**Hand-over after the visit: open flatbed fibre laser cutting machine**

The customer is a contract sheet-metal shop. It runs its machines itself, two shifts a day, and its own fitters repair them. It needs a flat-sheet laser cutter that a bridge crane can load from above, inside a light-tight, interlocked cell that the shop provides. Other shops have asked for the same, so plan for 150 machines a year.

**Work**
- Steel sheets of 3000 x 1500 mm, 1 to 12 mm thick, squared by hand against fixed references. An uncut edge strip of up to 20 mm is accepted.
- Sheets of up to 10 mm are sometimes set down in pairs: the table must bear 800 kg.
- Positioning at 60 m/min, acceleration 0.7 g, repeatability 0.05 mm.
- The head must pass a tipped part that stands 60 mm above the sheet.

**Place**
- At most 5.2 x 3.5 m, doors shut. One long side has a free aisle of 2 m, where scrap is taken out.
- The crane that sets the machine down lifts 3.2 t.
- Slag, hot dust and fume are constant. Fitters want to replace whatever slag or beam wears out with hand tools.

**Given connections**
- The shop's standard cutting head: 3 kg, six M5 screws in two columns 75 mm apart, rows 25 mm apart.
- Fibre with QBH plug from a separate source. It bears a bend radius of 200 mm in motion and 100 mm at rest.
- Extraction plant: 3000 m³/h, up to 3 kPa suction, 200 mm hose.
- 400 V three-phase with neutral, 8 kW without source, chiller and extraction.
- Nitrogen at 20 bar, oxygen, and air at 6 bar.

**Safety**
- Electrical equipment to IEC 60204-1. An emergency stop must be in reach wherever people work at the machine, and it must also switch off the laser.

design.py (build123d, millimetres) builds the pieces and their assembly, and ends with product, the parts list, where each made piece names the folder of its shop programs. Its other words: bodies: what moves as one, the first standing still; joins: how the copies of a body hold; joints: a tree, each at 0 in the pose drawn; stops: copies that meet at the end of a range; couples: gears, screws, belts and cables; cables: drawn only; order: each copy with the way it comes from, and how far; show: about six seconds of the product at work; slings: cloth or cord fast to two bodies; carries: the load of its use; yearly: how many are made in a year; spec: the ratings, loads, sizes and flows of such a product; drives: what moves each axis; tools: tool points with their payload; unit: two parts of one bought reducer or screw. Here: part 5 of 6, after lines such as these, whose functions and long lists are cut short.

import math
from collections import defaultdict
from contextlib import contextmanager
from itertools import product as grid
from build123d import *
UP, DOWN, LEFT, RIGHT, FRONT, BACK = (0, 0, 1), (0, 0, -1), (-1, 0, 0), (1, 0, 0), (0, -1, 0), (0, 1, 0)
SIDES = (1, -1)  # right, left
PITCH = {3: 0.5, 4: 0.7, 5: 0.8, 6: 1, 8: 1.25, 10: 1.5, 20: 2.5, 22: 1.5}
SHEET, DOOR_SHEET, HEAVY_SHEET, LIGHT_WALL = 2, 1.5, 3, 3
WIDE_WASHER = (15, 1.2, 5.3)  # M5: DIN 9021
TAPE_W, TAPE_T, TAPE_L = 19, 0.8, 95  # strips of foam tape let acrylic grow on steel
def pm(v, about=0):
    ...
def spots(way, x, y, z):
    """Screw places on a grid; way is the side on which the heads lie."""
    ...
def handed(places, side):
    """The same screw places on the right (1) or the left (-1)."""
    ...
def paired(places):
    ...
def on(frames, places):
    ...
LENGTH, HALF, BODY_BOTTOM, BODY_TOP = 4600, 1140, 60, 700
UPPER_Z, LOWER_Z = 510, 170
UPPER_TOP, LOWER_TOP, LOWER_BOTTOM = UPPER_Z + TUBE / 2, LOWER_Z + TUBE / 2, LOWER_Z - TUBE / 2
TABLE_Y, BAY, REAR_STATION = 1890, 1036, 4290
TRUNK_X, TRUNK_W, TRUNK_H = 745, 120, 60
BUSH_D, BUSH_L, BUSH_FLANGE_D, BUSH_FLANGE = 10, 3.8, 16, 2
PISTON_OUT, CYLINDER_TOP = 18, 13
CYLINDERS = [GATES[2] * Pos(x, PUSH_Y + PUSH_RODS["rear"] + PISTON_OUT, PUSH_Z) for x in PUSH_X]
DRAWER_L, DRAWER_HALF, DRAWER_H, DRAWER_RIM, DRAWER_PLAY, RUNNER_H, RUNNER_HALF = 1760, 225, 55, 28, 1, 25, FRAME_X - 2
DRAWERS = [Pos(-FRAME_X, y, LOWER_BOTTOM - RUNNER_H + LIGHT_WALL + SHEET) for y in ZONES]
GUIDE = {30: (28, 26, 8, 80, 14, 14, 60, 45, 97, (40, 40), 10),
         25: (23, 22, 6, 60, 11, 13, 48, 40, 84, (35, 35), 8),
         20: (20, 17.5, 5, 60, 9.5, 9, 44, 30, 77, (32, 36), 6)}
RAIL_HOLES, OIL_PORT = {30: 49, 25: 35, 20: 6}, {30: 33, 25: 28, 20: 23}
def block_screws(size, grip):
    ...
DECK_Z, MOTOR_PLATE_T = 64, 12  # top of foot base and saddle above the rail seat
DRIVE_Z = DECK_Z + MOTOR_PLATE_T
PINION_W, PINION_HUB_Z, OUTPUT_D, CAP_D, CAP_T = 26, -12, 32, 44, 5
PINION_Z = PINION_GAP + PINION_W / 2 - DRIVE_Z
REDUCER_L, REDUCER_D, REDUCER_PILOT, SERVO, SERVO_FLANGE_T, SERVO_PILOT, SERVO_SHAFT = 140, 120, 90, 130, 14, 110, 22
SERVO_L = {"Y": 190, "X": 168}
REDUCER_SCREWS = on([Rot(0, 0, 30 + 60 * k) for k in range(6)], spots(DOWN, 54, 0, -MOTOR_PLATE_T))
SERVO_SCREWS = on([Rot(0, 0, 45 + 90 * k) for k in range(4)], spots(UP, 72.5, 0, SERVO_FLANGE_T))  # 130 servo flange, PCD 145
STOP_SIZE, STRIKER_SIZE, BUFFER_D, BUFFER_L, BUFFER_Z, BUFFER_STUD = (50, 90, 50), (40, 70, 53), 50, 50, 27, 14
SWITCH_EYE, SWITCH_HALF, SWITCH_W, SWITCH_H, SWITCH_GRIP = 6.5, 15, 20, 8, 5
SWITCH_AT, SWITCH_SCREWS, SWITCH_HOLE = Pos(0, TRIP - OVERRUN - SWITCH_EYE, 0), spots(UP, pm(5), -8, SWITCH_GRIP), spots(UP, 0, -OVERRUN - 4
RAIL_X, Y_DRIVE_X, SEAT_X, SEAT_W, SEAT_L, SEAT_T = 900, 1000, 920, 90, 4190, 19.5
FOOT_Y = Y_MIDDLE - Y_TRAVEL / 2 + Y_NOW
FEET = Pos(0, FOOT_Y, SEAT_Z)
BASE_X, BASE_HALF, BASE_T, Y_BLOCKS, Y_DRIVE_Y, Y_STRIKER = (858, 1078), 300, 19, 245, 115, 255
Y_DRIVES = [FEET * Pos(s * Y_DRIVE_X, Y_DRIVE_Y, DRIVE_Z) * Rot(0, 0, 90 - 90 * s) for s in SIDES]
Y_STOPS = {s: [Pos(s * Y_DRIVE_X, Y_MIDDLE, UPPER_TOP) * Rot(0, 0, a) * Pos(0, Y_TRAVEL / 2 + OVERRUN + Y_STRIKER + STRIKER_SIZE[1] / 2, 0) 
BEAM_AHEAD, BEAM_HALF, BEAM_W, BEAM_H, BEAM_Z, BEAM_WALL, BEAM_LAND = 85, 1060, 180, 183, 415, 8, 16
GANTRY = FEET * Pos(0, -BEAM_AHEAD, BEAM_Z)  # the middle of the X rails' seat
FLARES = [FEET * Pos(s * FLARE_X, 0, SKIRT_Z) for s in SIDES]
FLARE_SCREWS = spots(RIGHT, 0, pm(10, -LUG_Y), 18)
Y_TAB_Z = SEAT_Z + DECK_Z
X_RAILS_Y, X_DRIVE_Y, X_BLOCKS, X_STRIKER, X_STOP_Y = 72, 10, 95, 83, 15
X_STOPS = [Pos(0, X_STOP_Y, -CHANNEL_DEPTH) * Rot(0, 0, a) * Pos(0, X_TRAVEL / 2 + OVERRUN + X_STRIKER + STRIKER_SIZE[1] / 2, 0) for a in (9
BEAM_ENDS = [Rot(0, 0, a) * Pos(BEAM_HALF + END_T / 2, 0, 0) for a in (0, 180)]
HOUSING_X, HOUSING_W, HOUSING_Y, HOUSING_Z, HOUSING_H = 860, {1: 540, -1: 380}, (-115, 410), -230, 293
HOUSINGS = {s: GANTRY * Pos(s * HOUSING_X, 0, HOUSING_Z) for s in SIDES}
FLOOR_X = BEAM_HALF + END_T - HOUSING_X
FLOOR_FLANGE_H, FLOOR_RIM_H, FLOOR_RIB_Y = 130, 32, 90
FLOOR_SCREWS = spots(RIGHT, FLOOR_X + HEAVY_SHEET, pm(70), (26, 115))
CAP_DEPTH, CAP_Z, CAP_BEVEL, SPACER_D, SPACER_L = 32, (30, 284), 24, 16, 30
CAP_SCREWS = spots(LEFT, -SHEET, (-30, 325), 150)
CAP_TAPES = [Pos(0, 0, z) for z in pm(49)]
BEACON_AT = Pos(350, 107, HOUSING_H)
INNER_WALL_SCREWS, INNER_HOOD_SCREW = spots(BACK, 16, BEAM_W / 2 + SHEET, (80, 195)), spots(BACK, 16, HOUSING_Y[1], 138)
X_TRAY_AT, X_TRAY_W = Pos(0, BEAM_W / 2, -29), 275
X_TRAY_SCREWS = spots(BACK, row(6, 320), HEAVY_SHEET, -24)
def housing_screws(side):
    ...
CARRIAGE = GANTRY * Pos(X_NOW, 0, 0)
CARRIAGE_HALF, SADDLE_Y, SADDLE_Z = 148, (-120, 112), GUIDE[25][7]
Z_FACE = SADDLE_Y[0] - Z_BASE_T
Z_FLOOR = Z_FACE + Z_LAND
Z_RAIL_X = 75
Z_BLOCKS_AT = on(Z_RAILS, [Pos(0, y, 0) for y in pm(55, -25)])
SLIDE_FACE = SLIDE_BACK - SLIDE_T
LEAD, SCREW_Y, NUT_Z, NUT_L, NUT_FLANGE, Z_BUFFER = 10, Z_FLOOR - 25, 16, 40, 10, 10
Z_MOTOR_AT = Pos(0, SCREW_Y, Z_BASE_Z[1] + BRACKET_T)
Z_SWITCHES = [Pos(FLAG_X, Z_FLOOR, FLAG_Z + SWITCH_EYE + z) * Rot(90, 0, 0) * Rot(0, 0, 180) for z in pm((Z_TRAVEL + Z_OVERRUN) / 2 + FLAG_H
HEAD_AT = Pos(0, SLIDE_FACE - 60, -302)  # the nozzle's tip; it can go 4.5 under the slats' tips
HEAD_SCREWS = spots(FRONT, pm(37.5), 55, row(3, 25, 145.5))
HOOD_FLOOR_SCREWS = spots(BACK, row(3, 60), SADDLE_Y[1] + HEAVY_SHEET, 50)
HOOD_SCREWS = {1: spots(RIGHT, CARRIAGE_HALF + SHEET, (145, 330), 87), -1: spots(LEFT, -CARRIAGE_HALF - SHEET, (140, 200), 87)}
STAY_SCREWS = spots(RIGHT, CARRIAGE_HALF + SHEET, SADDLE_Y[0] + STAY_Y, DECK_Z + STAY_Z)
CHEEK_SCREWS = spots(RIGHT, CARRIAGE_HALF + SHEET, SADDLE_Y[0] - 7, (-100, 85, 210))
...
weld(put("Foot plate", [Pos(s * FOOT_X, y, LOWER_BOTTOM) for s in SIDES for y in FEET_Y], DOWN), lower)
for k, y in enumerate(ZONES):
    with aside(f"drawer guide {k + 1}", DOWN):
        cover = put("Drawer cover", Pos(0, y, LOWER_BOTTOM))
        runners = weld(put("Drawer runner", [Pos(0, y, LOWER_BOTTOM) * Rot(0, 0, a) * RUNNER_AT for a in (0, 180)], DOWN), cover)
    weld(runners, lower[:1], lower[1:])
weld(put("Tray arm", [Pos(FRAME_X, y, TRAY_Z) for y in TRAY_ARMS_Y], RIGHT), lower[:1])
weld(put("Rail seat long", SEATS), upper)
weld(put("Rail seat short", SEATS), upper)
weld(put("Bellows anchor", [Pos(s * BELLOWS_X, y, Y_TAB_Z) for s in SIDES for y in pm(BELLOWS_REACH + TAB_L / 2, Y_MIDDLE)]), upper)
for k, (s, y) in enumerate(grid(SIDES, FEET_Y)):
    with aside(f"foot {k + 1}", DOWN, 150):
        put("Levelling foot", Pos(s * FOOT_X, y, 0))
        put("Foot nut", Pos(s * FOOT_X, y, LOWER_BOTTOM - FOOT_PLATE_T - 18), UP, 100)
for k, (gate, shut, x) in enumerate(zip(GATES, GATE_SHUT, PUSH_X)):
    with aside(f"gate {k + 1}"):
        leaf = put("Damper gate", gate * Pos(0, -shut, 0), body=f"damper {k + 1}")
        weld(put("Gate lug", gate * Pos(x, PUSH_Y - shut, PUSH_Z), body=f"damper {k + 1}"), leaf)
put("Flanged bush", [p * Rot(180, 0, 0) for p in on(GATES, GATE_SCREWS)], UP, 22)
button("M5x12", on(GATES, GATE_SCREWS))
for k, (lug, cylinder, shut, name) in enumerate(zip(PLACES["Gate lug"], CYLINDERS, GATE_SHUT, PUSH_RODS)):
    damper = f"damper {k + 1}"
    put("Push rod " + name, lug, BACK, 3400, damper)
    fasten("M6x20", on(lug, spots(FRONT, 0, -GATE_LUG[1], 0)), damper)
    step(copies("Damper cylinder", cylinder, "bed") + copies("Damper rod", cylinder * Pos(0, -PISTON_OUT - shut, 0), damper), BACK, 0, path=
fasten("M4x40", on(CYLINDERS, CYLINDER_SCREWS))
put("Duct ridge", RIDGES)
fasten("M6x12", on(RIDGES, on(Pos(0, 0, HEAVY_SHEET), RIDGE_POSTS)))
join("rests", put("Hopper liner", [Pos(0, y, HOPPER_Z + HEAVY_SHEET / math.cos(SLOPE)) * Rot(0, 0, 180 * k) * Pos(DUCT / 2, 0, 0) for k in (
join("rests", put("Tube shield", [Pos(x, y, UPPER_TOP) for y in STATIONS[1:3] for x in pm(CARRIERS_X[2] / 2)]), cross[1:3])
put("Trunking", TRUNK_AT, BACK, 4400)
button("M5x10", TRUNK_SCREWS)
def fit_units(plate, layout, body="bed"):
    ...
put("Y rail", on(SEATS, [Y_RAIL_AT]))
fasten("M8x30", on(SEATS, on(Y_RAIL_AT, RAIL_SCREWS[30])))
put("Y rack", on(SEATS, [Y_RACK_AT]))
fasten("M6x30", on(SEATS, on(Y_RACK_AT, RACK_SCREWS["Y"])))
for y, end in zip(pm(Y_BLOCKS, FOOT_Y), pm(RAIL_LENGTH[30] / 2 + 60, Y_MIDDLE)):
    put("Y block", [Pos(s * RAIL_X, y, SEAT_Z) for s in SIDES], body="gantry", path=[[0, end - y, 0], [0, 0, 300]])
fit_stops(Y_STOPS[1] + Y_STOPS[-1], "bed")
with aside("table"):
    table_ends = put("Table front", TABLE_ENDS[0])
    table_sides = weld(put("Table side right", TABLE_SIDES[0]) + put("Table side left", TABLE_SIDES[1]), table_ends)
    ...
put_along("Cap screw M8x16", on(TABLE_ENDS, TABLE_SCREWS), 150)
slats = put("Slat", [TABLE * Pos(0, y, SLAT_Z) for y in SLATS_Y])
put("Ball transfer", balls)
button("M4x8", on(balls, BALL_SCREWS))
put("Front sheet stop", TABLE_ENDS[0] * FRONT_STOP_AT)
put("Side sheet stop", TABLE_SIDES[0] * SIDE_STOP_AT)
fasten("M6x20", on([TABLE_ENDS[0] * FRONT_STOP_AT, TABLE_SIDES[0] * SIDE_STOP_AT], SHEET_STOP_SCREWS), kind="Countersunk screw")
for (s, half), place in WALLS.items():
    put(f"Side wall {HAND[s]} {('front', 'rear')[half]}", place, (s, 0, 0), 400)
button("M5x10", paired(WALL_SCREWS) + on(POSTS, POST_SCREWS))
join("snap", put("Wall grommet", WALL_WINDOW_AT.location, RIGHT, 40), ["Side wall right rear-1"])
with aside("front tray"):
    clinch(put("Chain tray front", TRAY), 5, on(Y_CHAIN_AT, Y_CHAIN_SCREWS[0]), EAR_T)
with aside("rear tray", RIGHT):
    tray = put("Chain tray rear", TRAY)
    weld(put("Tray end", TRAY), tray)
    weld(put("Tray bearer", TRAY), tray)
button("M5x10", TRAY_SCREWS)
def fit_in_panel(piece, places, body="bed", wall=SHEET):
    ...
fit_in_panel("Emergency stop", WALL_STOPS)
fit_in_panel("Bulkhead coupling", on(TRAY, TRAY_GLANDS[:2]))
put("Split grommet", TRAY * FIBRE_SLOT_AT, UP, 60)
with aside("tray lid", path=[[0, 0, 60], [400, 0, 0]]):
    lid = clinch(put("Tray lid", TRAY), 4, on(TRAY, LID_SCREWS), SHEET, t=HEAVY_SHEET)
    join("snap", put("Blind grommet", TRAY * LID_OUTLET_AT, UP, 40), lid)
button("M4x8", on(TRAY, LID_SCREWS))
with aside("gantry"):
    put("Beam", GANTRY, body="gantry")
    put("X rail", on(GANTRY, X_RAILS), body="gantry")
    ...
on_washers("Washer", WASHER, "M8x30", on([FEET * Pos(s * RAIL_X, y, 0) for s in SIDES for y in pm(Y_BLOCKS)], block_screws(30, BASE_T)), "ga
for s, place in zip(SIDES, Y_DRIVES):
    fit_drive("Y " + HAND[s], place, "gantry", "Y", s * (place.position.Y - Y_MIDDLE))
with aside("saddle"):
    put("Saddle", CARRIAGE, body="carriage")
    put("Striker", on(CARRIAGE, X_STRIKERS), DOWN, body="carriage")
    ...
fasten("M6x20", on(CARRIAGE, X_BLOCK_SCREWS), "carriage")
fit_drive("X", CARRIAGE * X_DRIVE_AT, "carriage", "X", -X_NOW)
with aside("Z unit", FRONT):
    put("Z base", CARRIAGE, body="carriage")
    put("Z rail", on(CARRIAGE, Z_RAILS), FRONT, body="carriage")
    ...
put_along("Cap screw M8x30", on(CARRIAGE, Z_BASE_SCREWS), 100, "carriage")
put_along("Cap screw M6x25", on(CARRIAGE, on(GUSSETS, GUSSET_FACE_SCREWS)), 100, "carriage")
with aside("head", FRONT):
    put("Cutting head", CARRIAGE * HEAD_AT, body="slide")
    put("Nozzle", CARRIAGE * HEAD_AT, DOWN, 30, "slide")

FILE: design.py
fasten("M5x16", on(CARRIAGE * HEAD_AT, HEAD_SCREWS), "slide")
earth([CARRIAGE * SLIDE_EARTH], "slide")
fit_units(CARRIAGE, {"Height preamplifier": [PREAMPLIFIER_AT], "Oil metering block": [SLIDE_OIL_AT]}, "slide")
put("Chain mast", on(CARRIAGE, MASTS), FRONT, body="slide")
fasten("M5x40", on(CARRIAGE, on(MASTS, MAST_SCREWS)), "slide")
for s, place in zip(SIDES, on(CARRIAGE, SHROUD_BRACKETS)):
    with aside("shroud bracket " + HAND[s], FRONT):
        clinch(put("Shroud bracket", place, body="slide"), 5, on(place, PAD_SCREWS), SHEET + 9, "slide", HEAVY_SHEET)
fasten("M5x12", on(CARRIAGE, on(SHROUD_BRACKETS, SHROUD_BRACKET_SCREWS)), "slide")

# Deck, bellows and gantry covers
put("Rear deck", DECK)
button("M5x10", on(DECK, paired(DECK_SCREWS)))
for name, bodies in (("front", ("bed", "gantry")), ("rear", ("gantry", "bed")), ("left", ("gantry", "carriage")), ("right", ("gantry", "carriage"))):
    length, _, tab_z, _, places = BELLOWS[name]
    put("Pleated bellows " + name, places, body="gantry" if "bed" in bodies else "carriage")
    for place, sense in zip(places, SIDES):
        for k, body in enumerate(bodies[::sense]):
            button("M4x8", on(place, bellows_screws(length, tab_z)[k::2]), body)
for s, flare in zip(SIDES, FLARES):
    for end, way in ((1, FRONT), (-1, BACK)):
        with aside(f"foot cover {HAND[s]} {'front' if end > 0 else 'rear'}", way, 500):
            skirt = put("Foot skirt", flare * Pos(0, 0, SHEET / 2) * Rot(90 - 90 * end, 90 - 90 * s, 0), body="gantry")
            weld(put("Foot flare " + HAND[s * end], flare * Rot(0, 0, 90 - 90 * end), body="gantry"), skirt)
        button("M5x10", on(flare * Rot(0, 0, 90 - 90 * end), handed(FLARE_SCREWS, s * end)), "gantry")
with aside("beam tray", BACK):
    clinch(put("Beam tray", GANTRY * X_TRAY_AT, body="gantry"), 5, on(X_CHAIN_AT, X_CHAIN_SCREWS[0]), EAR_T, "gantry", HEAVY_SHEET)
button("M5x12", on(GANTRY * X_TRAY_AT, X_TRAY_SCREWS), "gantry")
for s, here in HOUSINGS.items():
    with aside("housing floor " + HAND[s], (s, 0, 0)):
        floor = clinch(put("Housing floor " + HAND[s], here, body="gantry"), 5, on(here, housing_screws(s)), SHEET, "gantry", HEAVY_SHEET)
        if s > 0:
            with aside("chain box", DOWN):
                box = clinch(put("Chain box", CHAIN_BOX_AT, body="gantry"), 5, on(Y_CHAIN_AT, Y_CHAIN_SCREWS[1]), EAR_T, "gantry", HEAVY_SHEET)
                weld(put("Chain box floor", CHAIN_BOX_AT, DOWN, body="gantry"), box)
            weld(box, floor)
        else:
            clinch(floor, 4, on(here * OIL_PUMP_AT, unit_screws("Oil pump")), 2, "gantry", HEAVY_SHEET)
        weld(put("Floor rib " + HAND[s], [here * Rot(0, 0, 90 - 90 * s) * Pos(FLOOR_X + HEAVY_SHEET, y, HEAVY_SHEET) for y in pm(FLOOR_RIB_Y)], body="gantry"), floor)
    fasten("M6x12", on(here, handed(FLOOR_SCREWS, s)), "gantry")
    if s < 0:
        fit_units(here, {"Oil pump": [OIL_PUMP_AT]}, "gantry")
    with aside("inner wall " + HAND[s]):
        clinch(put("Housing inner wall " + HAND[s], here, body="gantry"), 5, on(here, handed(INNER_HOOD_SCREW, s)), SHEET, "gantry")
    button("M5x10", on(here, handed(INNER_WALL_SCREWS, s)), "gantry")
    outside = here * Pos(s * HOUSING_W[s], 0, 0)
    cap_at = outside * (Pos(0, sum(HOUSING_Y), 0) * Rot(0, 0, 180) if s < 0 else Location())
    with aside("housing " + HAND[s]):
        hood = put("Housing hood " + HAND[s], here, body="gantry")
        weld(put("Housing outer wall", outside * Pos(-s * SHEET / 2, 0, 0), (s, 0, 0), body="gantry"), hood)
        with aside("end cap " + HAND[s], (s, 0, 0)):
            cap = put("End cap", cap_at, body="gantry")
            weld(put_along("Spacer post", [p * Pos(0, 0, -SHEET) for p in on(cap_at, CAP_SCREWS)], 100, "gantry"), cap)
            strip_at = outside * Pos(s * (CAP_DEPTH / 2 - 1), HOUSING_Y[0], 152)
            stick("Cap strip", strip_at, on(strip_at, CAP_TAPES), cap, "gantry")
        button("M5x10", on(cap_at, CAP_SCREWS), "gantry")
        if s > 0:
            step(copies("Beacon base", here * BEACON_AT, "gantry") + copies("Beacon lens", here * BEACON_AT * Pos(0, 0, 32), "gantry"), UP, 60)
            put("Panel nut", here * BEACON_AT * Pos(0, 0, -SHEET) * Rot(180, 0, 0), DOWN, body="gantry")
    button("M5x10", on(here, housing_screws(s) + handed(INNER_HOOD_SCREW, s)), "gantry")

# Chains, hood and shroud
put("Cable drag chain Y", Y_CHAIN_AT, path=[[0, -10, 0], [0, 0, 62], [400, 0, 0]])
fasten("M5x10", on(Y_CHAIN_AT, Y_CHAIN_SCREWS[0]))
fasten("M5x12", on(Y_CHAIN_AT, Y_CHAIN_SCREWS[1]), "gantry")
with aside("hood floor", BACK):
    clinch(put("Hood floor", CARRIAGE, body="carriage"), 5, on(CARRIAGE, HOOD_SCREWS[1] + HOOD_SCREWS[-1]), SHEET, "carriage", HEAVY_SHEET)
fasten("M6x12", on(CARRIAGE, HOOD_FLOOR_SCREWS), "carriage")
put("Cable drag chain X", X_CHAIN_AT, body="gantry")
fasten("M5x12", on(X_CHAIN_AT, X_CHAIN_SCREWS[0]), "gantry")
put_along("Hex spacer", [p * Pos(0, 0, -SHEET) for p in on(CARRIAGE, paired(STAY_SCREWS))], 40, "carriage")
with aside("carriage hood"):
    hood = clinch(put("Hood top", CARRIAGE, body="carriage"), 5, on(X_CHAIN_AT, X_CHAIN_SCREWS[1]) + on(Z_CHAIN_AT, Z_CHAIN_SCREWS[0]), EAR_T, "carriage")
    weld(put("Hood side right", CARRIAGE, RIGHT, body="carriage") + put("Hood side left", CARRIAGE, LEFT, body="carriage"), hood)
button("M5x10", on(CARRIAGE, HOOD_SCREWS[1] + HOOD_SCREWS[-1] + paired(STAY_SCREWS)), "carriage")
fasten("M5x10", on(X_CHAIN_AT, X_CHAIN_SCREWS[1]), "carriage")
put("Z cheek", [CARRIAGE * Pos(x, 0, 0) for x in pm(CARRIAGE_HALF + SHEET / 2)], body="carriage")
button("M4x8", on(CARRIAGE, paired(CHEEK_SCREWS)), "carriage")
put("Shroud top", CARRIAGE * Pos(0, SHROUD_Y[0], SHROUD_Z[1]), body="slide")
put("Cable drag chain Z", Z_CHAIN_AT, body="carriage")
fasten("M5x10", on(Z_CHAIN_AT, Z_CHAIN_SCREWS[0]), "carriage")
fasten("M5x20", on(Z_CHAIN_AT, Z_CHAIN_SCREWS[1]), "slide")
with aside("shroud", FRONT):
    shroud = put("Head shroud", CARRIAGE * SHROUD_AT, body="slide")
    stick("Face panel", CARRIAGE * SHROUD_AT, on(CARRIAGE * SHROUD_AT, PANEL_TAPES), shroud, "slide")
    stick("Face bib", CARRIAGE * SHROUD_AT, on(CARRIAGE * SHROUD_AT, BIB_TAPES), shroud, "slide")
    join("glue", put("Face shield", PLACES["Face bib"], FRONT, body="slide"), ["Face bib-1"])
for s in SIDES:
    put("Shroud pad " + HAND[s], CARRIAGE * Pos(s * CARRIAGE_HALF, SLIDE_FACE, SHROUD_BRACKETS[0].position.Z), (s, 0, 0), 100, "slide")
fasten("M5x16", on(CARRIAGE, on(SHROUD_BRACKETS, PAD_SCREWS)), "slide")

# Cabinet, corners and doors
with aside("cabinet", FRONT):
    cabinet = clinch(put("Cabinet", Location()), 4, LEDGE_SCREWS, SHEET)
    clinch(cabinet, 4, on(FAN_AT, FAN_SCREWS), FAN_T + FAN_FILTER_T)
    with aside("sill", DOWN):
        sill = clinch(put("Cabinet floor", Location()), 5, paired(PIVOTS[:1]), 0, t=HEAVY_SHEET)
    weld(sill, cabinet)
    weld(put_along("Spacer post", [p * Pos(0, 0, -HEAVY_SHEET) for p in on(PANEL, PANEL_SCREWS)], 400), cabinet)
    mullion = weld(put("Mullion", Pos(0, DOOR_DEPTH + MULLION[1] / 2, SILL)), sill)
    with aside("header"):
        header = clinch(put("Door header", Pos(0, 0, HEADER_Z)), 5, paired(PIVOTS[1:]), 0, t=HEAVY_SHEET)
    weld(header, cabinet, mullion)
    earth_on_boss(CABINET_EARTH, cabinet)
    join("snap", put_along("Grommet", LEAD_HOLES, 40) + put("Cabinet grommet", CABINET_WINDOW_AT.location, FRONT, 40), cabinet)
fasten("M8x16", CABINET_SCREWS)
earth([FRAME_EARTH])
for s, here in CORNERS.items():
    with aside("corner " + HAND[s], FRONT):
        face = clinch(put("Corner front " + HAND[s], here), 5, handed(on(CORNERS[1], CORNER_SCREWS), s), SHEET)
        weld(put("Corner wrap " + HAND[s], here, BACK), face)
        strip_at = here * Pos(s * AMBER_X, CORNER_FACE, AMBER_Z)
        stick("Amber strip", strip_at * Pos(0, -AMBER_SIZE[1] / 2, 0) * Rot(0, 0, 90 - 90 * s), on(strip_at, AMBER_TAPES), face)
put_along("Button screw M5x10", paired(on(CORNERS[1], CORNER_SCREWS)), 100)
put("Fan filter", FAN_FILTER_AT, path=[[100, 0, 0], [0, -400, 0]])
put("Cabinet fan", FAN_AT, path=[[100, 0, 0], [0, -400, 0]])
fasten("M4x40", on(FAN_AT, FAN_SCREWS))
with aside("electrical panel"):
    plate = clinch(put("Electrical panel", PANEL), 4, on(PANEL, layout_screws(UNIT_AT)), 2, t=HEAVY_SHEET)
    clinch(plate, 4, on(PANEL * DIN_AT, DIN_SCREWS), 1, t=HEAVY_SHEET)
    clinch(plate, 5, PANEL_EARTHS[-1:], 0, t=HEAVY_SHEET)
    join("press", put("Standoff", [p * Pos(0, 0, -BOARD_T - STANDOFF) for p in on(PANEL * BOARD_AT, BOARD_SCREWS)], BACK, 30), plate)
    put("Interface board", PANEL * BOARD_AT, FRONT)
    fasten("M3x8", on(PANEL * BOARD_AT, BOARD_SCREWS))
    din_rail = put("DIN rail", PANEL * DIN_AT, FRONT)
    for name, (*_, places) in DIN.items():
        for x in places:
            join("snap", put(name, PANEL * DIN_AT * Pos(x, 0, 0), FRONT, 200), din_rail)
    button("M4x8", on(PANEL * DIN_AT, DIN_SCREWS))
    fit_units(PANEL, UNIT_AT)
    earth(PANEL_EARTHS)
button("M5x10", on(PANEL, PANEL_SCREWS))
for s, latch in LATCHES.items():
    leaf, handle, pivots = "door " + HAND[s], "latch " + HAND[s], handed(PIVOTS, s)
    with aside(leaf, FRONT):
        earth_on_boss(DOOR_EARTHS[s], put("Door " + HAND[s], DOORS[s], body=leaf), leaf)
        filter_at = Pos(s * VENT_X[len(VENT_X) // 2], DOOR_SHEET + TAPE_T, VENT_Z[1])
        gasket = copies("Filter gasket", filter_at, leaf)
        step(gasket + copies("Door filter", filter_at, leaf), BACK, 80)
        join("glue", gasket, [f"Door {HAND[s]}-1"])
        step(copies("Latch body", latch, leaf) + copies("Latch handle", latch, handle), FRONT, 80)
        put("Panel nut", latch * Pos(0, 0, -DOOR_SHEET) * Rot(180, 0, 0), BACK, 80, leaf)
        put_along("Flanged bush", pivots, 30, sense=-1)
    for pivot, out in zip(pivots, (24, -24)):
        put("Button screw M5x12", pivot * Pos(0, 0, BUSH_FLANGE + BUSH_L), path=[[0, 0, out], [0, 80, 0], [0, 0, BODY_TOP]])
    put("Latch cam", latch * Pos(0, 0, CAM_Z) * Rot(0, 0, 90 - 90 * s), body=handle, path=[[0, 20, 0], [0, 0, 400]])
    on_washers("Wide washer", WIDE_WASHER, "M5x12", [latch * Pos(0, 0, CAM_Z - HEAVY_SHEET) * Rot(180, 0, 0)], handle)
put("Front ledge", Pos(0, 0, BODY_TOP))
button("M4x8", LEDGE_SCREWS)

# Rear
with aside("gas panel", BACK):
    clinch(put("Gas panel", GAS_PANEL), 4, on(GAS_PANEL, layout_screws(GAS_AT)), 2, t=HEAVY_SHEET)
    fit_units(GAS_PANEL, GAS_AT)
fasten("M8x16", on(GAS_PANEL, GAS_PANEL_SCREWS))
with aside("rear cover", BACK):
    rear = clinch(put("Rear cover", REAR), 5, on(REAR * HATCH_AT.location, HATCH_SCREWS), SHEET)
    weld(put("Rear lip", REAR, FRONT), rear)
    weld(put("Rear cover end", [REAR * Pos(x, 0, 0) for x in pm(HALF - SHEET / 2)]), rear)
    earth_on_boss(REAR_EARTH, rear)
    fit_in_panel("Bulkhead coupling", on(REAR, GAS_INLETS))
    for name, place in (("Gland", MAINS_GLAND_AT), ("Main switch", ISOLATOR_AT), ("Control socket", CONTROL_SOCKET_AT), ("Emergency stop", REAR_STOP_AT)):
        fit_in_panel(name, [REAR * place])
put("Gas hatch", REAR * HATCH_AT.location, BACK)
button("M5x10", on(REAR, paired(REAR_SCREWS) + on(HATCH_AT.location, HATCH_SCREWS)))

for k, place in enumerate(DRAWERS):
    drawer = f"drawer {k + 1}"
    with aside(drawer, LEFT, DRAWER_L + 200):
        pan = put("Scrap drawer", place, body=drawer)
        weld(put("Drawer front", place, LEFT, body=drawer), pan)

# Console
with aside("console arm", RIGHT):
    flange = put("Wall flange", WALL_FLANGE_AT)
    socket = weld(put("Arm socket", WALL_FLANGE_AT * Pos(FLANGE_T, 0, 0) * Rot(0, 90, 0), RIGHT), flange)
    arm = weld(put("Console arm", ELBOW * Pos(0, 0, -SLEEVE_PLAY), RIGHT), socket)
    lying = weld(put("Elbow half", ELBOW * Rot(0, -90, 0) * Rot(0, 0, 180), RIGHT), arm)
    standing = weld(put("Elbow half", ELBOW), lying)
    post = weld(put("Console post", ELBOW * Pos(SLEEVE_PLAY, 0, 0)), standing)
    collar = weld(put("Arm socket", CONSOLE * POST_AT * Pos(0, 0, -FLANGE_T - SOCKET_L)), post)
    weld(put("Post flange", CONSOLE), collar)
fasten("M8x20", on(WALL_FLANGE_AT, ARM_SCREWS))
with aside("console"):
    cheeks = put("Console cheek", CONSOLE * Pos(-CONSOLE_HALF - CONSOLE_CHEEK / 2, 0, 0))
    console_base = weld(put("Console base", CONSOLE, RIGHT), cheeks)
    clinch(console_base, 4, on(CONSOLE * FACE, BACK_SCREWS[0::2]), SHEET)
    doubler = weld(put("Console doubler", CONSOLE, RIGHT), console_base, cheeks)
    earth_on_boss(CONSOLE_EARTH, doubler)
    with aside("console face", RIGHT):
        console_face = clinch(put("Console face", CONSOLE), 4, on(CONSOLE * FACE, BACK_SCREWS[1::2]), SHEET)
    weld(console_face, cheeks)
    weld(put("Console cheek", CONSOLE * Pos(CONSOLE_HALF + CONSOLE_CHEEK / 2, 0, 0), RIGHT), console_base, doubler, console_face)
    keys = on(CONSOLE * FACE, spots(UP, BUTTON_X, BUTTON_Y, 0))
    for name, places in (("Emergency stop", keys[:1]), ("Blue button", keys[1:2]), ("Green button", keys[2:4]), ("Red button", keys[4:]), ("USB socket", on(CONSOLE * FACE, USB))):
        fit_in_panel(name, places)
    join("snap", put("Grommet", on(CONSOLE, SHELF_HOLE), UP, 40), console_face)
    with aside("screen", -FACE.z_axis.direction, 200):
        put("Console back", CONSOLE * FACE)
        put_along("Monitor", [CONSOLE * FACE * SCREEN_AT], 100)
        button("M4x8", on(CONSOLE * FACE * SCREEN_AT, VESA_SCREWS))
    button("M4x8", on(CONSOLE * FACE, BACK_SCREWS))
fasten("M6x20", on(CONSOLE, CONSOLE_SCREWS))
join("rests", put("Keyboard", CONSOLE * KEYBOARD_AT) + put("Mouse", CONSOLE * MOUSE_AT), console_face)


# ================================================================ cables, hoses and fibre
CABLES = []

POWER, SIGNAL, ENCODER, EARTH, WATER, GAS, FIBRE, OIL = "orange plastic", "grey plastic", "green plastic", "#b5c42a plastic", "blue plastic", "black plastic", "yellow plastic", "white plastic"
MAINS, NEUTRAL = "black rubber", "#7fb2e5 plastic"
OVER_TRAY, STOP_LEAD_X = GANTRY.position.Z + 12, 32 - HALF


def way(body, frame, *points):
    """Corners of a run, each (x, y, z) or with its own bend radius."""
    return [(body, (frame * Pos(*p[:3])).position, *p[3:]) for p in points]


def cable(d, finish, corners):
    """Straight runs joined by arcs, of five diameters (the fibre: of FIBRE_BEND) where there is room."""
    points, bend = [c[1] for c in corners], FIBRE_BEND if finish == FIBRE else 5 * d
    heading = [(b - a).normalized() for a, b in zip(points, points[1:])]
    wanted = [0, *((c[2] if len(c) > 2 else bend) * math.tan(math.radians(u.get_angle(v)) / 2) for c, u, v in zip(corners[1:], heading, heading[1:])), 0]
    share = [min(1, (b - a).length / max(p + q, 1)) for a, b, p, q in zip(points, points[1:], wanted, wanted[1:])]
    through = [(corners[0][0], points[0], heading[0])]
    for k in range(1, len(points)):
        reach = wanted[k] * min(share[k - 1:k + 1])
        for along, sense in zip(heading[k - 1:k + 1], (-1, 1)):
            if (points[k] + along * sense * reach - through[-1][1]).length > 1:
                through.append((corners[k][0], points[k] + along * sense * reach, along))
    CABLES.append({"d": d, "finish": finish, "through": [[body, [round(v, 1) for v in p], [round(v, 3) for v in along]] for body, p, along in through]})


def through_chain(frame, chain, runs, bodies, u, v):
    r = chain[2] + v
    return way(bodies[0], frame, (u, runs[0], -r), (u, -r, -r, r)) + way(bodies[1], frame, (u, -r, r, r), (u, runs[1], r))


def terminal(name, k=0, dx=0, depth=0.5, level=0):
    """From a terminal on the electrical panel to the wiring lane between its two rows."""
    if name == "board":
        at = BOARD_AT.position
        return way("bed", PANEL, (at.X + dx, at.Y + k * PLUG_Y, at.Z + BOARD_T), (at.X + dx, at.Y + k * PLUG_Y, 60 - 10 * k), (at.X + dx, level - 15, 60 - 10 * k))
    (_, h, d), at = (UNIT[name], UNIT_AT[name][k].position) if name in UNIT else (DIN[name][:3], DIN_AT.position + Vector(DIN[name][3][k], 0, 0))
    return way("bed", PANEL, (at.X + dx, at.Y - math.copysign(h / 2, at.Y), max(depth * d, 9)), (at.X + dx, level - 15, max(depth * d, 9)))


def to_trunking(start, u, z):
    lane, y = start[-1][1].Z, 150 - u
    return start + way("bed", Location(), (TRUNK_X - u, y, lane), (TRUNK_X - u, y, z))


def y_chain(u, v):
    """Through the Y chain and up into the right housing."""
    y = Y_RUNS[1] + FIBRE_BEND + 15 - v
    return through_chain(Y_CHAIN_AT, Y_CHAIN, Y_RUNS, ("bed", "gantry"), u, v) + way("gantry", Y_CHAIN_AT, (u, y, Y_CHAIN[2] + v, FIBRE_BEND), (u, y, Y_CHAIN[2] + 160))


def to_tray(u, v):
    y, z = WALL_WINDOW_AT.origin.Y + u, CHAIN_LEVEL - v
    return way("bed", Location(), (TRUNK_X - u, y, z, 90), (Y_CHAIN_X + u, y, z, 60))


def to_gantry(lane, layer, *source):
    u, v = (lane - 4.5) * LANE, layer * LAYER
    return to_trunking(terminal(*source, level=v), u, CHAIN_LEVEL - v) + to_tray(u, v) + y_chain(u, v)


def rise(run, y, z):
    """Up inside the right housing to where the cable turns toward the middle."""
    return run + way("gantry", Location(), (run[-1][1].X, y, z))


def to_carriage(run, u, v):
    chain = through_chain(X_CHAIN_AT, X_CHAIN, X_RUNS, ("gantry", "carriage"), u, v)
    return rise(run, chain[0][1].Y, chain[0][1].Z) + chain


def in_hood(run, u, v, *points):
    """Out of the X chain and forward along the hood's right side."""
    run = to_carriage(run, u, v)
    end = run[-1][1] - CARRIAGE.position
    return run + way("carriage", CARRIAGE, (points[0][0], end.Y, end.Z), *points)


def to_slide(lane, inward, *points):
    """Through the Z chain and down behind the shroud; the points count from the nozzle's tip."""
    return through_chain(Z_CHAIN_AT, Z_CHAIN, Z_RUNS, ("carriage", "slide"), -lane, -inward) + way("slide", CARRIAGE * HEAD_AT, (lane, inward, 720), *points)


def to_head(run, u, lane, *points, v=LAYER, inward=LAYER):
    """Down from the X chain, across the hood in a half circle and up into the Z chain."""
    rest = to_slide(lane, inward, (*points[0][:2], 560), *points)
    rear = rest[0][1] - CARRIAGE.position
    return in_hood(run, u, v, (HOOD_DROP, X_CHAIN_Y - u, 110, FIBRE_BEND), (rear.X, rear.Y, 110, FIBRE_BEND)) + rest


def gas_port(name, dx=0, end=-1, depth=25, lead=40):
    at, h = GAS_AT[name][0].position, UNIT[name][1]
    return way("bed", GAS_PANEL, (at.X + dx, at.Y + end * h / 2, depth), (at.X + dx, at.Y + end * (h / 2 + lead), depth))


def from_gas_panel(port, u, z):
    """Down from a valve and forward into the rear end of the trunking."""
    return port + way("bed", Location(), (TRUNK_X - u, GAS_PANEL.position.Y + 110, z), (TRUNK_X - u, REAR_STATION - 100, z))


def to_rear(start, u, *end):
    """Along the top of the trunking to a place behind the rear cover."""
    return to_trunking(start, u, TOP_LAYER) + way("bed", Location(), (TRUNK_X - u, LENGTH - 180, TOP_LAYER)) + way("bed", *end)


def along_beam(y):
    """Out of the right housing, along the beam tray and into the left one."""
    return way("gantry", Location(), (800, y, OVER_TRAY), (650, y, OVER_TRAY - 35), (-650, y, OVER_TRAY - 35), (-800, y, OVER_TRAY))


def to_console(k, *source):
    """One of six in a ring, or the seventh in its middle, through arm and post."""
    du, dz = (6.5 * math.cos(k * math.pi / 3), 6.5 * math.sin(k * math.pi / 3)) if k < 6 else (0, 0)
    run = to_trunking(terminal(*source, level=14 + 2 * k), -30 + du, ARM_Z + dz) + way("bed", Location(), (TRUNK_X + 30 - du, CONSOLE_Y + du, ARM_Z + dz))
    return run + way("bed", ELBOW, (-dz, du, dz)) + way("bed", CONSOLE * POST_AT, (-dz, du, 32))


# Mains, 5 x 2.5 mm2: three phases, neutral and earth
cable(14, MAINS, way("bed", REAR * MAINS_GLAND_AT, (0, 0, 22), (0, 0, -130)) + way("bed", REAR * ISOLATOR_AT, (0, 0, -130), (0, 0, -60)))
cable(12, MAINS, to_rear(terminal("Main breaker", 0, -14) + way("bed", PANEL, (-350, -15, 150)), -10, REAR * ISOLATOR_AT, (0, 0, -180), (0, 0, -60))[::-1])
cable(4, EARTH, to_rear(terminal("Earth bar", 0, 6, level=-30), -22, REAR * MAINS_GLAND_AT, (0, 0, -70), (0, 0, 22))[::-1])
INTO_LUG = ((LUG_BARREL, 0, 40), (LUG_BARREL, 0, 12))
for k, lug in enumerate(PANEL_EARTHS + [FRAME_EARTH]):
    cable(4, EARTH, terminal("Earth bar", 0, 1.5 * k - 5, level=-25) + way("bed", lug, *INTO_LUG))
cable(4, EARTH, terminal("Earth bar", 0, 5, level=-25) + way("bed", CABINET_EARTH, (LUG_BARREL, -240, 40), *INTO_LUG))
for s, lug in DOOR_EARTHS.items():  # each hangs in a loop that lasts for the door's swing
    start, x = terminal("Earth bar", 0, 3 * s, level=-18), s * (BOSS_X - 40)
    loop = way("bed", Location(), (x, *tuple(start[-1][1])[1:]), (x, 120, BOSS_Z), (s * 750, 60, BOSS_Z), (s * 750, 60, BOSS_Z - 170))
    cable(4, EARTH, start + loop + way("door " + HAND[s], lug, (170, 0, 40), *INTO_LUG))
cable(4, EARTH, to_rear(terminal("Earth bar", 0, -6, level=-30), -29, REAR_EARTH, *INTO_LUG))
cable(4, EARTH, to_console(5, "Earth bar") + way("bed", CONSOLE, (-60, 65, 32)) + way("bed", CONSOLE_EARTH, (60, 0, 40), *INTO_LUG))
lug = way("gantry", GANTRY * BEAM_ENDS[0] * GANTRY_EARTH, INTO_LUG[1])
cable(5, EARTH, rise(to_gantry(4, 0, "Earth bar", 0, 2), lug[0][1].Y, lug[0][1].Z) + lug)
cable(5, EARTH, to_head(to_gantry(5, 1, "Earth bar"), 20, -14, (-14, LAYER, 430))[:-1] + way("slide", CARRIAGE * SLIDE_EARTH, (LUG_BARREL, 0, 60), INTO_LUG[1]))

# On the electrical panel
DRIVES = (("Servo drive 1500 W", 0), ("Servo drive 1500 W", 1), ("Servo drive 1000 W", 0), ("Servo drive 400 W", 0))
WIRES = [(8, POWER, ("Main breaker", 0, 14), ("Mains filter", 0, -15)), (8, POWER, ("Mains filter", 0, 15), ("Contactor", 0, -12)), (8, POWER, ("Contactor", 0, 6), ("Contactor", 1, 6)),
         (4, POWER, ("Mains filter", 0, 5), ("Control breaker", 0, -8)), (4, POWER, ("Control breaker", 0, 8), ("Power supply", 0, -15)), (4, SIGNAL, ("Power supply", 0, 15), ("Terminal row", 0, -45)),
         *((8, POWER, ("Contactor", 1, 16, 0.2 + 0.1 * k), (*drive, 0, 0.25)) for k, drive in enumerate(DRIVES[:3])),
         (6, POWER, ("Contactor", 1, -2, 0.6), ("Control breaker", 1, -8)), (6, POWER, ("Control breaker", 1, 8), (*DRIVES[3], 0, 0.25)),
         (4, NEUTRAL, ("Mains filter", 0, 25), ("Neutral terminal", 0, 6)), *((4, NEUTRAL, ("Neutral terminal", 0, -6 * k), ("Control breaker", k, -14)) for k in (0, 1)),
         *((5, SIGNAL, ("Motion controller", 0, 10 * k), (*drive, 0, 0.8)) for k, drive in enumerate(DRIVES)),
         *((4, SIGNAL, ("Terminal row", 0, 54 + 5 * (k % 2), 0.3 + 0.2 * (k // 2)), (*drive, -18, 0.4)) for k, drive in enumerate(DRIVES)),  # control supply
         *((5, SIGNAL, ("Safety relay", 0, 16, 0.25 + 0.1 * k), (*drive, -18, 0.65)) for k, drive in enumerate(DRIVES)),  # quick stop and safe torque off
         (4, SIGNAL, ("Safety relay", 0, -16, 0.3), ("Motion controller", 0, -82)),
         *((4, SIGNAL, ("Terminal row", 0, 12 * k - 30), load) for k, load in enumerate((("Industrial computer", 0, 0), ("Height controller", 0, -30), ("Safety relay", 0, -5), ("Motion controller", 0, -40), ("board", 1, -64)))),
         *((3, SIGNAL, ("Safety relay", 0, 0, 0.3), load) for load in (("Contactor", 0, 0, 0.2), ("Contactor", 1, -10, 0.2), ("board", 1, 62))),
         (4, SIGNAL, ("Motion controller", 0, -70), ("Industrial computer", 0, 50)), (4, SIGNAL, ("Motion controller", 0, -55), ("Height controller", 0, 45)),
         (5, SIGNAL, ("Motion controller", 0, -25), ("board", 1, -30)), (5, SIGNAL, ("Motion controller", 0, -12), ("board", 1, 28)),
         (4, EARTH, ("Earth bar", 0, 4), ("Power supply", 0, -25))]
for k, (d, finish, a, b) in enumerate(WIRES):
    cable(d, finish, terminal(*a, level=5 * (k % 5) - 5) + terminal(*b, level=5 * (k % 5) - 5)[::-1])
for s, finish in zip(SIDES, ("red plastic", "black plastic")):
    cable(2, finish, terminal("Terminal row", 0, 45 + 3 * s, level=2 * s) + way("bed", PANEL, (-620, 2 * s - 15, 22)) + way("bed", FAN_AT, (56, 2 * s, 50), (56, 2 * s, FAN_T)))
for k, source in enumerate((("Motion controller", 0, 80), ("Safety relay", 0, 8, 0.4))):  # laser, chiller and blower; the laser's interlock
    cable(5, SIGNAL, to_rear(terminal(*source, level=-14), -37 - 7 * k, REAR * CONTROL_SOCKET_AT, (0, pm(3)[k], -80), (0, pm(3)[k], -25)))

# The stop buttons on the left and at the rear lie in series with the console's
start, stops = terminal("Safety relay", 0, -10, 0.6, level=30), [*WALL_STOPS, REAR * REAR_STOP_AT]
beside_wall = lambda *ys: way("bed", Location(), *((STOP_LEAD_X, y, UPPER_TOP + 3) for y in ys))
at_stop = lambda k, dy: way("bed", Pos(stops[k].position), (32, dy, -10), (32, dy, -32))
cable(5, SIGNAL, start + way("bed", Location(), (-760, LEAD_Y - 3, start[-1][1].Z), (-760, LEAD_Y - 3, UPPER_Z + 3), (STOP_LEAD_X, LEAD_Y - 3, UPPER_Z + 3)) +
      beside_wall(LEAD_Y - 3, stops[0].position.Y - 40) + at_stop(0, -3)[::-1])
cable(5, SIGNAL, at_stop(0, 3) + beside_wall(stops[0].position.Y + 40, stops[1].position.Y - 40) + at_stop(1, -3)[::-1])
cable(5, SIGNAL, at_stop(1, 3) + beside_wall(stops[1].position.Y + 40, LENGTH - 90) + way("bed", stops[2], (0, 0, -90), (0, 0, -40)))
# From the rear stop the loop runs on to the control socket, and closes through the floor post's stop and the cell's door contacts
cable(5, SIGNAL, way("bed", Pos(stops[2].position), (6, -40, 0), (6, -90, 0), (6, -90, CONTROL_SOCKET_AT.position.Z - stops[2].position.Z)) +
      way("bed", REAR * CONTROL_SOCKET_AT, (6, 0, -80), (6, 0, -25)))

# Motors, encoders, brake, switches, beacon, height sensor and focus
for lane, (d, finish, reach, down, dx) in enumerate(((10, POWER, 90, 60, -10), (6, ENCODER, 72, 20, 10))):
    motor_y, z = Y_DRIVES[0].position.Y, Y_DRIVES[0].position.Z + REDUCER_L + SERVO_L["Y"] - down
    cable(d, finish, rise(to_gantry(5 * lane, -1, "Servo drive 1500 W", 0, dx), motor_y, z) + way("gantry", Location(), (Y_DRIVE_X + reach, motor_y, z)))
    beside = motor_y - 16 * lane
    cable(d, finish, rise(to_gantry(5 * lane + 1, -1, "Servo drive 1500 W", 1, dx), beside, OVER_TRAY) + along_beam(beside) +
          way("gantry", Location(), (-1150, beside, OVER_TRAY), (-1150, motor_y, z), (-Y_DRIVE_X - reach, motor_y, z)))
    z = DRIVE_Z + REDUCER_L + SERVO_L["X"] - down
    cable(d, finish, in_hood(to_gantry(5 * lane + 2, -1, "Servo drive 1000 W", 0, dx), -32 + 11 * lane, -LAYER, (133 - 9 * lane, X_DRIVE_Y, z), (reach, X_DRIVE_Y, z)))
z = Z_MOTOR_AT.position.Z
cable(8, POWER, in_hood(to_gantry(3, -1, "Servo drive 400 W", 0, -10), -10, -LAYER, (114, SCREW_Y - 5, z + 98), (44, SCREW_Y - 5, z + 98)))
cable(5, SIGNAL, in_hood(to_gantry(4, -1, "board", -1, 18), 0, -LAYER, (105, SCREW_Y + 6, z + 98), (44, SCREW_Y + 6, z + 98)))  # brake
cable(6, ENCODER, in_hood(to_gantry(8, -1, "Servo drive 400 W", 0, 10), 9, -LAYER, (97, SCREW_Y, z + 138), (40, SCREW_Y, z + 138)))
for k in (0, 1):  # limit switches of X, Z and Y
    stop, side = GANTRY * X_STOPS[k], pm(3)[k]
    hole, cell = (stop * SWITCH_HOLE[0]).position, GANTRY.position + Vector(0, 40 + side, -64)
    lead = ((0, SWITCH_HOLE[0].position.Y, 5, 14), (0, SWITCH_AT.position.Y - SWITCH_HALF, 5))
    cable(3.5, SIGNAL, rise(to_gantry(k, 1, "board", -1, -44 + 4 * k), cell.Y, cell.Z) + way("gantry", Location(), (BEAM_HALF - 40, cell.Y, cell.Z), (hole.X, hole.Y, cell.Z)) + way("gantry", stop, *lead))
    at = Z_SWITCHES[k].position
    cable(3.5, SIGNAL, in_hood(to_gantry(2 + k, 1, "board", -1, -36 + 4 * k), 19 + 7 * k, -LAYER, (90 - 6 * k, -80, 400), (110, Z_FLOOR - 12 - 5 * k, 400), (110, Z_FLOOR - 12 - 5 * k, at.Z + 70), (at.X - 6, Z_FLOOR - 3, at.Z + 45), (at.X - 6, Z_FLOOR - 3, at.Z + 15)))
    for s in SIDES:
        stop, start = Y_STOPS[s][k], terminal("board", -1, -54 + 4 * k + s, level=22 + 4 * k)
        cable(3.5, SIGNAL, start + way("bed", Location(), (s * 770, LEAD_Y + side, start[-1][1].Z), (s * 770, LEAD_Y + side, UPPER_Z + side), (s * Y_DRIVE_X, LEAD_Y + side, UPPER_Z + side), (s * Y_DRIVE_X, (stop * SWITCH_HOLE[0]).position.Y, UPPER_Z + side)) + way("bed", stop, *lead))
cable(4, SIGNAL, to_gantry(9, -1, "board", -1, 22) + way("gantry", HOUSINGS[1] * BEACON_AT, (0, 0, -70), (0, 0, -20)))
preamplifier, half = PREAMPLIFIER_AT.position - HEAD_AT.position - Vector(0, 14, 0), UNIT["Height preamplifier"][1] / 2
cable(5, SIGNAL, to_head(to_gantry(4, 1, "Height controller"), 30, -28, (-40, preamplifier.Y, 360), (-92, preamplifier.Y, 325), (-92, preamplifier.Y, 260), *(tuple(preamplifier + Vector(0, 0, half + z)) for z in (25, 0))))
cable(6, SIGNAL, to_head(to_gantry(6, 0, "Motion controller", 0, 60), 14, 10, (14, -43, 268), v=0))
cable(3, SIGNAL, way("slide", CARRIAGE * HEAD_AT, tuple(preamplifier - Vector(0, 0, half)), (preamplifier.X, preamplifier.Y, 112), (-40, 0, 112), (-40, 0, 86)))

# Console, USB, emergency stop, monitor supply, buttons, reset
for k, (d, source, end) in enumerate(((6, ("Industrial computer", 0, 100), (-30, 153, -55)), (4, ("Industrial computer", 0, 80), (166, 40, -25)), (5, ("Safety relay", 0, 5), (BUTTON_X[0], BUTTON_Y[0], -40)),
                                      (4, ("Terminal row", 0, 36), (-60, 153, -55)), (5, ("Motion controller", 0, 50), (0, BUTTON_Y[1], -40)), (4, ("Safety relay", 0, -16), (BUTTON_X[0], BUTTON_Y[1], -40)))):
    cable(d, SIGNAL, to_console(k, *source) + way("bed", CONSOLE * FACE, (end[0], 8, -58), *([(*end[:2], -58)] if end[2] > -55 else []), end))
for a, b in (((0, 1), (0, 0)), ((0, 1), (1, 1)), ((1, 1), (1, 0))):  # from button to button
    ends = [(BUTTON_X[column + 1], BUTTON_Y[line]) for column, line in (a, b)]
    cable(3, SIGNAL, way("bed", CONSOLE * FACE, (*ends[0], -40), (*ends[0], -55), (*ends[1], -55), (*ends[1], -40)))
cable(3, SIGNAL, way("bed", CONSOLE * FACE * USB[0], (0, 0, -25), (0, 0, -45)) + way("bed", CONSOLE * FACE * USB[1], (0, 0, -45), (0, 0, -25)))

# Oil
PUMP, PUMP_TOP, METER_TOP = HOUSINGS[-1] * OIL_PUMP_AT, UNIT["Oil pump"][2], UNIT["Oil metering block"][2]


def from_pump(dx, y):
    port = way("gantry", PUMP, (dx, 55, PUMP_TOP))
    return port + way("gantry", Location(), (port[0][1].X, port[0][1].Y, OVER_TRAY + 14), (port[0][1].X, y, OVER_TRAY + 14), (-1000, y, OVER_TRAY))


cable(4, SIGNAL, rise(to_gantry(9, 0, "Terminal row", 0, 30), FOOT_Y + 62, OVER_TRAY) + along_beam(FOOT_Y + 62) + from_pump(40, FOOT_Y + 62)[::-1])
chain = through_chain(X_CHAIN_AT, X_CHAIN, X_RUNS, ("gantry", "carriage"), 0, 0)
entry, y = chain[0][1], FOOT_Y + 85
turn_back = way("gantry", Location(), (entry.X - 100, y, OVER_TRAY - 35), (entry.X + 90, y, entry.Z), (entry.X + 90, entry.Y, entry.Z))
cable(4, OIL, from_pump(-30, y) + along_beam(y)[:1:-1] + turn_back + chain + way("carriage", CARRIAGE, (80, X_CHAIN_Y, chain[-1][1].Z - CARRIAGE.position.Z), (80, X_CHAIN_Y, 150), (0, 90, 150)) +
      way("carriage", CARRIAGE * SADDLE_OIL_AT, (0, 0, METER_TOP)))
for hole in SADDLE_OIL_HOLES:
    (x, y, z), s = hole.position, math.copysign(1, hole.position.X)
    round_motor = [(s * 100, 90, z + 24), (s * 100, y, z + 24)] * (y < 0)
    level, rail_y = z + (24 if y < 0 else 14), math.copysign(X_RAILS_Y, y)
    cable(4, OIL, way("carriage", CARRIAGE, (s * 18, 90, level), *round_motor, (x, y, level, 12), (x, y, OIL_PORT[25], 12), (s * (X_BLOCKS - GUIDE[25][8] / 2), rail_y, OIL_PORT[25])))
INTO_NOZZLE = ((0, 0, 28), (0, 0, 8))
cable(4, OIL, way("carriage", CARRIAGE, (-18, 96, DECK_Z + 28), (SADDLE_NOZZLE_AT.position.X, 96, DECK_Z + 28)) + way("carriage", CARRIAGE * SADDLE_NOZZLE_AT, *INTO_NOZZLE))
cable(4, OIL, way("carriage", CARRIAGE * SADDLE_OIL_AT, (0, -10, METER_TOP), (0, -10, 70)) + to_slide(32, LAYER, (36, 40, 560), (36, 40, 360), (92, 40, 325), (92, 7, 240)) +
      way("slide", CARRIAGE * SLIDE_OIL_AT, (0, 0, 53), (0, 0, METER_TOP)))
outlet = SLIDE_OIL_AT.position.Z + UNIT["Oil metering block"][1] / 2
for k, (hole, guide) in enumerate(zip(sorted(2 * SLIDE_OIL_HOLES, key=lambda p: p.position.X), Z_BLOCKS_AT)):
    (x, _, z), end, port = hole.position, (-1, 1)[k % 2], Z_FACE - OIL_PORT[20]
    y, z = SLIDE_FACE - (22, 27, 12, 17)[k], z + 3 * end
    cable(4, OIL, way("slide", CARRIAGE, (Z_RAIL_X, y, outlet), *[(Z_RAIL_X, y, z)] * (x < 0), (x, y, z, 12), (x, port, z, 12), (x, port, guide.position.Z - end * GUIDE[20][8] / 2)))
(x, _, z), y = NUT_OIL_HOLE[0].position, SLIDE_FACE - 12
cable(4, OIL, way("slide", CARRIAGE, (Z_RAIL_X - 6, y, outlet), (Z_RAIL_X - 6, y, outlet + 30), (x, y, outlet + 70), (x, y, z, 12), (x, SCREW_Y, z, 12), (24, SCREW_Y, z)))
for s in SIDES:
    meter, y = FEET * handed([FOOT_OIL_AT], s)[0], FOOT_Y + 73 + 4 * s
    cable(4, OIL, from_pump(-10 * s, y) + along_beam(y)[::-1] * (s > 0) + way("gantry", Location(), (s * FOOT_FEED_X, y, OVER_TRAY), (s * FOOT_FEED_X, y, Y_TAB_Z + 100)) + way("gantry", meter, (0, 0, 55), (0, 0, METER_TOP)))
    for hole in handed(FOOT_OIL_HOLES, s):
        (x, y, z), end = hole.position, math.copysign(1, hole.position.Y)
        cap = end * (Y_BLOCKS - GUIDE[30][8] / 2)
        cable(4, OIL, way("gantry", meter, (0, 18 * end, 16)) + way("gantry", FEET, (x, y, z + 16, 12), (x, y, OIL_PORT[30], 12), (s * RAIL_X, cap - 22 * end, OIL_PORT[30]), (s * RAIL_X, cap, OIL_PORT[30])))
    nozzle = FEET * handed([FOOT_NOZZLE_AT], s)[0]
    cable(4, OIL, way("gantry", meter, (0, 18, 28), (0, nozzle.position.Y - meter.position.Y, 28)) + way("gantry", nozzle, *INTO_NOZZLE))

for gland, (d, finish, lane, u, z_lane, port) in zip(on(TRAY, TRAY_GLANDS), ((8, WATER, 7, -4, -42, (-50, 22, 161)), (8, WATER, 8, -15, 42, (50, 22, 161)), (8, FIBRE, 9, -30, -42, (0, 0, 345)))):
    y_lane = (lane - 4.5) * LANE
    run = way("bed", gland, (0, 0, 22), (0, 0, -150)) + way("bed", Location(), (Y_CHAIN_X + y_lane, TRAY_Y[2] - 600, CHAIN_LEVEL - LAYER))
    cable(d, finish, to_head(run + y_chain(y_lane, LAYER), u, z_lane, port, inward=0 if finish == FIBRE else LAYER))

# Nitrogen goes straight to the valve block, oxygen through the proportional valve, air through the filter regulator
# The hoses from the inlets to the cutting head are bought for 25 bar and cleaned for oxygen
for inlet, name in zip(on(REAR, GAS_INLETS), ("Gas valve block", "Proportional valve", "Filter regulator")):
    port = gas_port(name)[:1]
    cable(8, GAS, way("bed", inlet, (0, 0, 22), (0, 0, -80)) + way("bed", Location(), (port[0][1].X, port[0][1].Y, inlet.position.Z)) + port)
cable(8, GAS, gas_port("Proportional valve", 0, 1, lead=50) + gas_port("Gas valve block", -50, 1, lead=60)[::-1])
cable(6, GAS, gas_port("Filter regulator", 12, 1, 45, 65) + gas_port("Gas valve block", -62, 1, 45, 75)[::-1])
cable(6, GAS, gas_port("Filter regulator", -12, 1) + gas_port("Damper valve block", 0, 1)[::-1])
cable(8, GAS, to_head(from_gas_panel(gas_port("Gas valve block", -50, lead=115), 1.5 * LANE, CHAIN_LEVEL - LAYER) + to_tray(1.5 * LANE, LAYER) + y_chain(1.5 * LANE, LAYER), 8, 22, (50, 0, 124)))
for k, (cylinder, port) in enumerate(grid(CYLINDERS, (24, 84))):  # the dampers' hoses stay under the rear deck
    run = from_gas_panel(gas_port("Damper valve block", 25 - 10 * k), 52 - 5 * k, CHAIN_LEVEL)
    rising = way("bed", Location(), (run[-1][1].X, REAR_STATION - 220, 310 + 5 * k))
    cable(4, GAS, run + rising + way("bed", cylinder, (250, port, 65 - 5 * k), (0, port, 65 - 5 * k), (0, port, CYLINDER_TOP)))
for k, name in enumerate(("Gas valve block", "Proportional valve", "Damper valve block")):  # the valves' leads
    u = 30 - 10 * k
    start = terminal("Motion controller", 0, 70, level=-22) if k == 1 else terminal("board", -1, 30 + 6 * k, level=-22)
    cable(5, SIGNAL, to_trunking(start, u, TOP_LAYER) + from_gas_panel(gas_port(name, -18, depth=42, lead=(100, 70, 30)[k]), u, TOP_LAYER)[::-1])


# ================================================================ materials and bought parts
STEEL, DC01, ALUMINIUM = "mild steel S235", "steel DC01", "aluminium 6061-T6"
MADE = {
    (STEEL, "#2b2d30 paint"): "Upper tube right, Upper tube left, Lower tube right, Lower tube left, Bed post, Bed post for arm, Upper cross tube, End cross tube, Lower cross tube, Foot plate, "
                              "Rail seat long, Rail seat short, Bellows anchor, Tray arm, Hopper, Hopper baffle, Exhaust duct, Duct cap, Duct outlet, Exhaust spigot, Duct ridge, Ridge post, Drawer runner, Drawer cover",
    (DC01, "#2b2d30 paint"): "Scrap drawer, Drawer front",
    (STEEL, "#cdd1d6 paint"): "Table side right, Table side left, Table front, Table rear, Table cross bar, Carrier lug, Bar seat",
    (STEEL, "#5a5c60 paint"): "Slat carrier",
    (STEEL, "blackened steel"): "Slat, Tube shield, Hopper liner, Push rod front, Push rod middle, Push rod rear",  # left black with their mill scale and oiled
    (STEEL, "zinc steel"): "Front sheet stop, Side sheet stop, Damper gate, Gate lug, Draw block, Stop block, Striker, Z flag, Latch cam, Shroud bracket, Hood floor",
    ("galvanised steel DX51D", "zinc steel"): "Electrical panel, Gas panel",
    ("steel C45", "blackened steel"): "Pinion cap",
    ("brass C360", "brass"): "Flanged bush",
    (STEEL, "#ec7a12 paint"): "Foot base right, Foot base left, Foot upright, Foot web, Foot rib, Foot top, Flare lug, Rest post, Pinion guard, Guard strip",
    (DC01, "#ec7a12 paint"): "Foot skirt, Foot flare right, Foot flare left",
    ("aluminium 6063-T6", "#f2f2f2 paint"): "Beam",
    (ALUMINIUM, "aluminium"): "Motor plate, Beam end plate, Saddle, Gusset, Z base, Z motor bracket, Z slide, Nut block, Chain mast",
    (DC01, "#f2f2f2 paint"): "Housing floor right, Housing floor left, Floor rib right, Floor rib left, Housing hood right, Housing hood left, Housing outer wall, Housing inner wall right, Housing inner wall left, Chain box, Chain box floor, Beam tray, "
                             "Hood top, Hood side right, Hood side left, Head shroud, Shroud top, Cabinet, Cabinet floor, Door header, Front ledge, Door right, Door left, "
                             "Side wall right front, Side wall right rear, Side wall left front, Side wall left rear, Rear cover, Rear lip, Rear cover end, Chain tray front, Chain tray rear, Tray end, "
                             "Gas hatch, Console face, Console base, Console back",
    (STEEL, "#f2f2f2 paint"): "Spacer post, Earth boss, Mullion, Tray bearer, Console doubler, Wall flange, Arm socket, Elbow half, Console arm, Console post, Post flange",
    (DC01, "#b9bcc0 paint"): "Rear deck, Tray lid",
    (DC01, "#2f62c0 paint"): "Corner front right, Corner front left, Corner wrap right, Corner wrap left, End cap, Z cheek, Console cheek",
    ("acrylic", "#3f78c8 plastic"): "Face panel, Face bib",
    ("acrylic", "#f7b52e plastic"): "Face shield",
    ("acrylic", "#f08c1c plastic"): "Amber strip, Cap strip",
    ("acetal (POM)", "white plastic"): "Shroud pad right, Shroud pad left",
    ("FR4", "green plastic"): "Interface board"}


def threads(places, d, start, end, male=False, pitch=None):
    """Threads from start to end below each place."""
    along = lambda p, z: [round(v, 2) for v in (p * Pos(0, 0, -z)).position]
    return [{"male": male, "d": d, "pitch": pitch or PITCH[d], "from": along(p, start), "to": along(p, end)} for p in places]


def bought(name, material, finish, grams, *thread_lists):
    return {"bought": name, "material": material, "finish": finish, "grams": grams, **({"threads": sum(thread_lists, [])} if thread_lists else {})}


HERE = [Location()]
BARREL = threads(HERE, 22, 0, 12, True)
RACK_SET, REDUCER = "helical rack and pinion set, module 2, 30 teeth, hardened and ground", "planetary reducer 120, 5:1, 3 arcmin, sealed, with output bearings"
MOTOR = {"Y": "AC servo motor 130, 400 V 1.5 kW, 7.2 N m, 2000 rpm, 23-bit encoder", "X": "AC servo motor 130, 400 V 1 kW, 4.8 N m, 2000 rpm, 23-bit encoder",
         "Z": "AC servo motor 60, 230 V 400 W, 1.27 N m, 3000 rpm, 24 V brake, 23-bit encoder"}
BALL_SCREW, CYLINDER, LATCH, BEACON = "ball screw 1610 C5 with flanged nut", "air cylinder 20 x 55, double acting, 6 bar", "quarter-turn cabinet latch with lock", "LED beacon 24 V 2 W"
BK12, BF12 = "BK12 support with paired angular contact bearings 7001", "BF12 support with ball bearing 6000"
FILTER_MAT = "air filter mat G3 in a self-adhesive frame, 700 x 140"
BOUGHT = {
    **{f"{axis} rail": bought(f"linear guide HGH{size}, preloaded", "steel", "steel", grams) for axis, size, grams in (("Y", 30, 17300), ("X", 25, 6700), ("Z", 20, 750))},
    **{f"{axis} block": bought(f"linear guide HGH{size}, preloaded", "steel", "steel", grams, threads(block_screws(size, 0), GUIDE[size][2], 0, GUIDE[size][10])) for axis, size, grams in (("Y", 30, 880), ("X", 25, 510), ("Z", 20, 300))},
    "Y rack": bought(RACK_SET, "steel", "steel", 14300), "X rack": bought(RACK_SET, "steel", "steel", 7000), "Pinion": bought(RACK_SET, "steel", "steel", 820),
    "Reducer case": bought(REDUCER, "steel", "aluminium", 5400, threads(REDUCER_SCREWS, 6, MOTOR_PLATE_T, MOTOR_PLATE_T + 16), threads(on(Pos(0, 0, REDUCER_L), SERVO_SCREWS), 8, SERVO_FLANGE_T, SERVO_FLANGE_T + 20)),
    "Reducer output": bought(REDUCER, "steel", "steel", 2200, threads(HERE, 8, PINION_W / 2 - PINION_Z - 2, PINION_W / 2 - PINION_Z - 24)),
    "Reducer input": bought(REDUCER, "steel", "steel", 500),
    "Y motor": bought(MOTOR["Y"], "steel", "black paint", 5600), "Y rotor": bought(MOTOR["Y"], "steel", "steel", 2400),
    "X motor": bought(MOTOR["X"], "steel", "black paint", 4600), "X rotor": bought(MOTOR["X"], "steel", "steel", 1900),
    "Z motor": bought(MOTOR["Z"], "steel", "black paint", 1500), "Z rotor": bought(MOTOR["Z"], "steel", "steel", 400),
    "Coupling": bought("clamp coupling 30 x 34, bores 10 and 14", "aluminium", "aluminium", 60),
    "Ball screw": bought(BALL_SCREW, "steel", "steel", 320, threads(HERE, 12, -25, -38, True, 1)), "Ball nut": bought(BALL_SCREW, "steel", "steel", 220),
    "Fixed bearing unit": bought(BK12, "steel", "blackened steel", 370), "Fixed bearing rings": bought(BK12, "steel", "steel", 30),
    "Floating bearing unit": bought(BF12, "steel", "blackened steel", 285), "Floating bearing ring": bought(BF12, "steel", "steel", 15),
    "Bearing nut": bought("bearing lock nut M12 x 1", "steel", "blackened steel", 15, threads(HERE, 12, 0, -8, pitch=1)),
    "Z buffer": bought("rubber buffer ring 26 x 17 x 10", "rubber", "black rubber", 4),
    "Buffer": bought("polyurethane buffer 50 x 50, M10 stud, 100 J at 28 mm and 10 kN", "TPU", "black rubber", 110, threads(HERE, 10, 0, BUFFER_STUD, True)),
    "Limit switch": bought("flat inductive proximity sensor 24 V, 8 mm, flush, normally closed", "PBT-GF30", "yellow plastic", 45),
    "Cutting head": bought("fibre laser cutting head, QBH, autofocus 24 V 15 W set by 0 to 10 V, capacitive height sensor", "aluminium", "dark grey paint", 2980, threads(HERE, 11, -14, -22, pitch=0.75)),
    "Nozzle": bought("cutting nozzle 28, bore 1.5", "copper", "copper", 20, threads(HERE, 11, -14, -19, True, 0.75)),

    **{"Pleated bellows " + name: bought(f"flame-resistant pleated way cover with stiffeners, {name}", "fabric", "#3a3a3c fabric", 32 * size[1]) for name, size in BELLOWS.items()},
    **{"Cable drag chain " + axis: bought(f"closed drag chain {w} x {h} R{r} with opening lids, end brackets and strain relief", "PA6-GF30", "#3c3c3e plastic", grams)
       for axis, (w, h, r), grams in (("Y", Y_CHAIN, 4400), ("X", X_CHAIN, 2600), ("Z", Z_CHAIN, 1300))},
